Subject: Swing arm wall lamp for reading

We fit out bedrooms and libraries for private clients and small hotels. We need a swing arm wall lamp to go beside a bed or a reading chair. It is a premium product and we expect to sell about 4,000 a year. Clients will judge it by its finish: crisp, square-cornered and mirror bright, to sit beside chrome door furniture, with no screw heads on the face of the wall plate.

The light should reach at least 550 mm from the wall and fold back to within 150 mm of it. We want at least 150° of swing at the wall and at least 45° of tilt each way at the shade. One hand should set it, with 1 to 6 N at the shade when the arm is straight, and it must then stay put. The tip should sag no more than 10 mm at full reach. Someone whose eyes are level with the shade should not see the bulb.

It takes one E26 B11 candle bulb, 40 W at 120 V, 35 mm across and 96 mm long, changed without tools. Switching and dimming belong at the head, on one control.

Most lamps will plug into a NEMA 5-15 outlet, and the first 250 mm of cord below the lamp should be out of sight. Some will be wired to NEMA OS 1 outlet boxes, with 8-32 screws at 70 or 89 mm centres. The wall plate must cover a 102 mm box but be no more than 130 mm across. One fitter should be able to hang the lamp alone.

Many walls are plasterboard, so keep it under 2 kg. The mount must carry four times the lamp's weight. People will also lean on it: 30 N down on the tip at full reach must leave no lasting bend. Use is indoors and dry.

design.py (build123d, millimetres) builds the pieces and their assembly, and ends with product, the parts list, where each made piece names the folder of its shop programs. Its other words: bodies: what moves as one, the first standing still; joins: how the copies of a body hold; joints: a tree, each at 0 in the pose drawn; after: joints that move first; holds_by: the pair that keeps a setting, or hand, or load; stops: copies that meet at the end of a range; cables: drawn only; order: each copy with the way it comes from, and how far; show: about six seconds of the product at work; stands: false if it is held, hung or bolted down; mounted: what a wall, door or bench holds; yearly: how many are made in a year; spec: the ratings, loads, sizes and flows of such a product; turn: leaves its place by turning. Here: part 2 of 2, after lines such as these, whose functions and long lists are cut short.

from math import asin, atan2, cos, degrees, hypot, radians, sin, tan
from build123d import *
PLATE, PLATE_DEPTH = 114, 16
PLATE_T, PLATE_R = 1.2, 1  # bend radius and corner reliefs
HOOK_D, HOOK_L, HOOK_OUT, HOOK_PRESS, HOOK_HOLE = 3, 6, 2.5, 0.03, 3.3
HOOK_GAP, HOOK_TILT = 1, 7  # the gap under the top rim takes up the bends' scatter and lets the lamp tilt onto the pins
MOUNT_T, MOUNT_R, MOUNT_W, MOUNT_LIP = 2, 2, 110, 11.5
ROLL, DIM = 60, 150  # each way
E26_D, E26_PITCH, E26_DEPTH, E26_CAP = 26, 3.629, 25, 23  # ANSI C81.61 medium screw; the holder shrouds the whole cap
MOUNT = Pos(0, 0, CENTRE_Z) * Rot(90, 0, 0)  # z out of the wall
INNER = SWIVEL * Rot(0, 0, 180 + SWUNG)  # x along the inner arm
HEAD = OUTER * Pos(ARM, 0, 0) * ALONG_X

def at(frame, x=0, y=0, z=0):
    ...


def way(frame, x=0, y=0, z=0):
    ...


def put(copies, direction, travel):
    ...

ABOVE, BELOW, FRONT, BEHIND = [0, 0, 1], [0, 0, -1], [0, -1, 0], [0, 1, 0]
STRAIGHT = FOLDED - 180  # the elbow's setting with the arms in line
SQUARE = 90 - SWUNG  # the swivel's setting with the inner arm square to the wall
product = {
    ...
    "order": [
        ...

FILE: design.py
        {"group": "arms", "steps": [
            {"put": ["Inner arm-1"]},
            put("Hub-1", way(INNER, x=-1), 10),
            put("Lower elbow-1", way(INNER, x=1), 10),
            put("Stop pin-1", ABOVE, 25),
            put("Elbow spring-1", ABOVE, 10),  # all three pivots are greased
            put("Elbow spring-2", ABOVE, 10),
            put("@outer", ABOVE, 10),
            put("Thrust washer-3", BELOW, 25),
            put("Pivot nipple-1", BELOW, 35),
            put("Swivel spring-2", BELOW, 10),
            put("Swivel spring-1", BELOW, 10),
            put("@knuckle 1", BELOW, 10),
            put("Thrust washer-1", BELOW, 25),
            put("Hub nipple-1", BELOW, 35),
            put("Swivel spring-4", ABOVE, 10),
            put("Swivel spring-3", ABOVE, 10),
            put("@knuckle 2", ABOVE, 10),
            put("Thrust washer-2", ABOVE, 25),
            put("Hub nipple-2", ABOVE, 35)]},

        {"group": "lamp", "steps": [
            {"put": ["Backplate-1"]},
            put("@arms", FRONT, 15),
            put("@bar", BEHIND, 20),
            put("@backing", BEHIND, 20),
            put("Lock washer-1, Lock washer-2", BEHIND, 20),
            put("Lamp nut-1, Lamp nut-2", BEHIND, 20),
            # The wired socket's leads are drawn back joint by joint, through the open caps
            put("@socket", way(HEAD, z=1), 80),
            put("Back screw-1, Back screw-2", way(HEAD, z=-1), 15),
            put("Wide cap-1, Wide cap-3", BELOW, 10),
            put("Wide cap-2, Cap-1", ABOVE, 10),
            put("@shade", way(HEAD, z=1), 40),
            {"put": ["Shade spring-1"], "path": [way(HEAD, z=10), [0, 0, -55]]},
            {"put": ["Circlip-1"], "path": [way(HEAD, z=10), [0, 0, -55]]},
            put("Stop screw-1", BELOW, 10),
            put("@cover", BELOW, 15),
            put("Earth washer-1", BEHIND, 20),
            put("Earth terminal-1", BEHIND, 20),
            put("Earth nut-1", BEHIND, 20),
            put("Wire nut-1, Wire nut-2, Wire nut-3", BEHIND, 20)]},
        {"put": ["@mount"]},
        put("Wall screw-1, Wall screw-2, Wall screw-3, Wall screw-4", FRONT, 40),
        {"put": ["@lamp"], "turn": {"at": at(MOUNT, y=(PLATE - PLATE_T) / 2, z=MOUNT_LIP), "axis": [1, 0, 0], "angle": -HOOK_TILT},
         "path": [[0, 0, HOOK_OUT + HOOK_GAP], [0, -25, 0]]},
        put("Backplate screw-1, Backplate screw-2", BELOW, 20),  # tightened with a hex key, 1 N m
        {"put": ["Bulb-1"], "path": [way(HEAD, z=E26_DEPTH + 1), way(HEAD, x=3.5, z=4.5), [0, 0, -50]]},
        put("Plug-1", FRONT, 20),  # it comes on the cord, which is threaded up the cover before the wire nuts go on
    ],
    "show": [
        {"move": {"dim": 2 * DIM}, "seconds": 0.8},
        {"light": True, "seconds": 0.5},
        {"move": {"swing": SQUARE, "elbow": STRAIGHT}, "seconds": 1.8},
        {"move": {"roll": -45}, "seconds": 0.7},
        {"move": {"swing": 130, "elbow": STRAIGHT - 70, "roll": 30}, "seconds": 1.2},
        {"move": {"swing": 0, "elbow": 0, "roll": 0}, "seconds": 1.8},
    ],
    "stands": False,
    "mounted": ["Mounting plate-1", "Wall screw-1", "Wall screw-2", "Wall screw-3", "Wall screw-4"],
    "spec": {"volts": 120, "watts": 40, "ip": 20, "grams": 1700,
             "mates": [["Mounting plate-1", "holes 70"]],
             "loads": [{"on": "Shade-1", "newtons": 30, "way": BELOW},  # a hand
                       {"on": "Inner arm-1", "newtons": 70, "way": BELOW}]},  # four times the lamp's weight
}
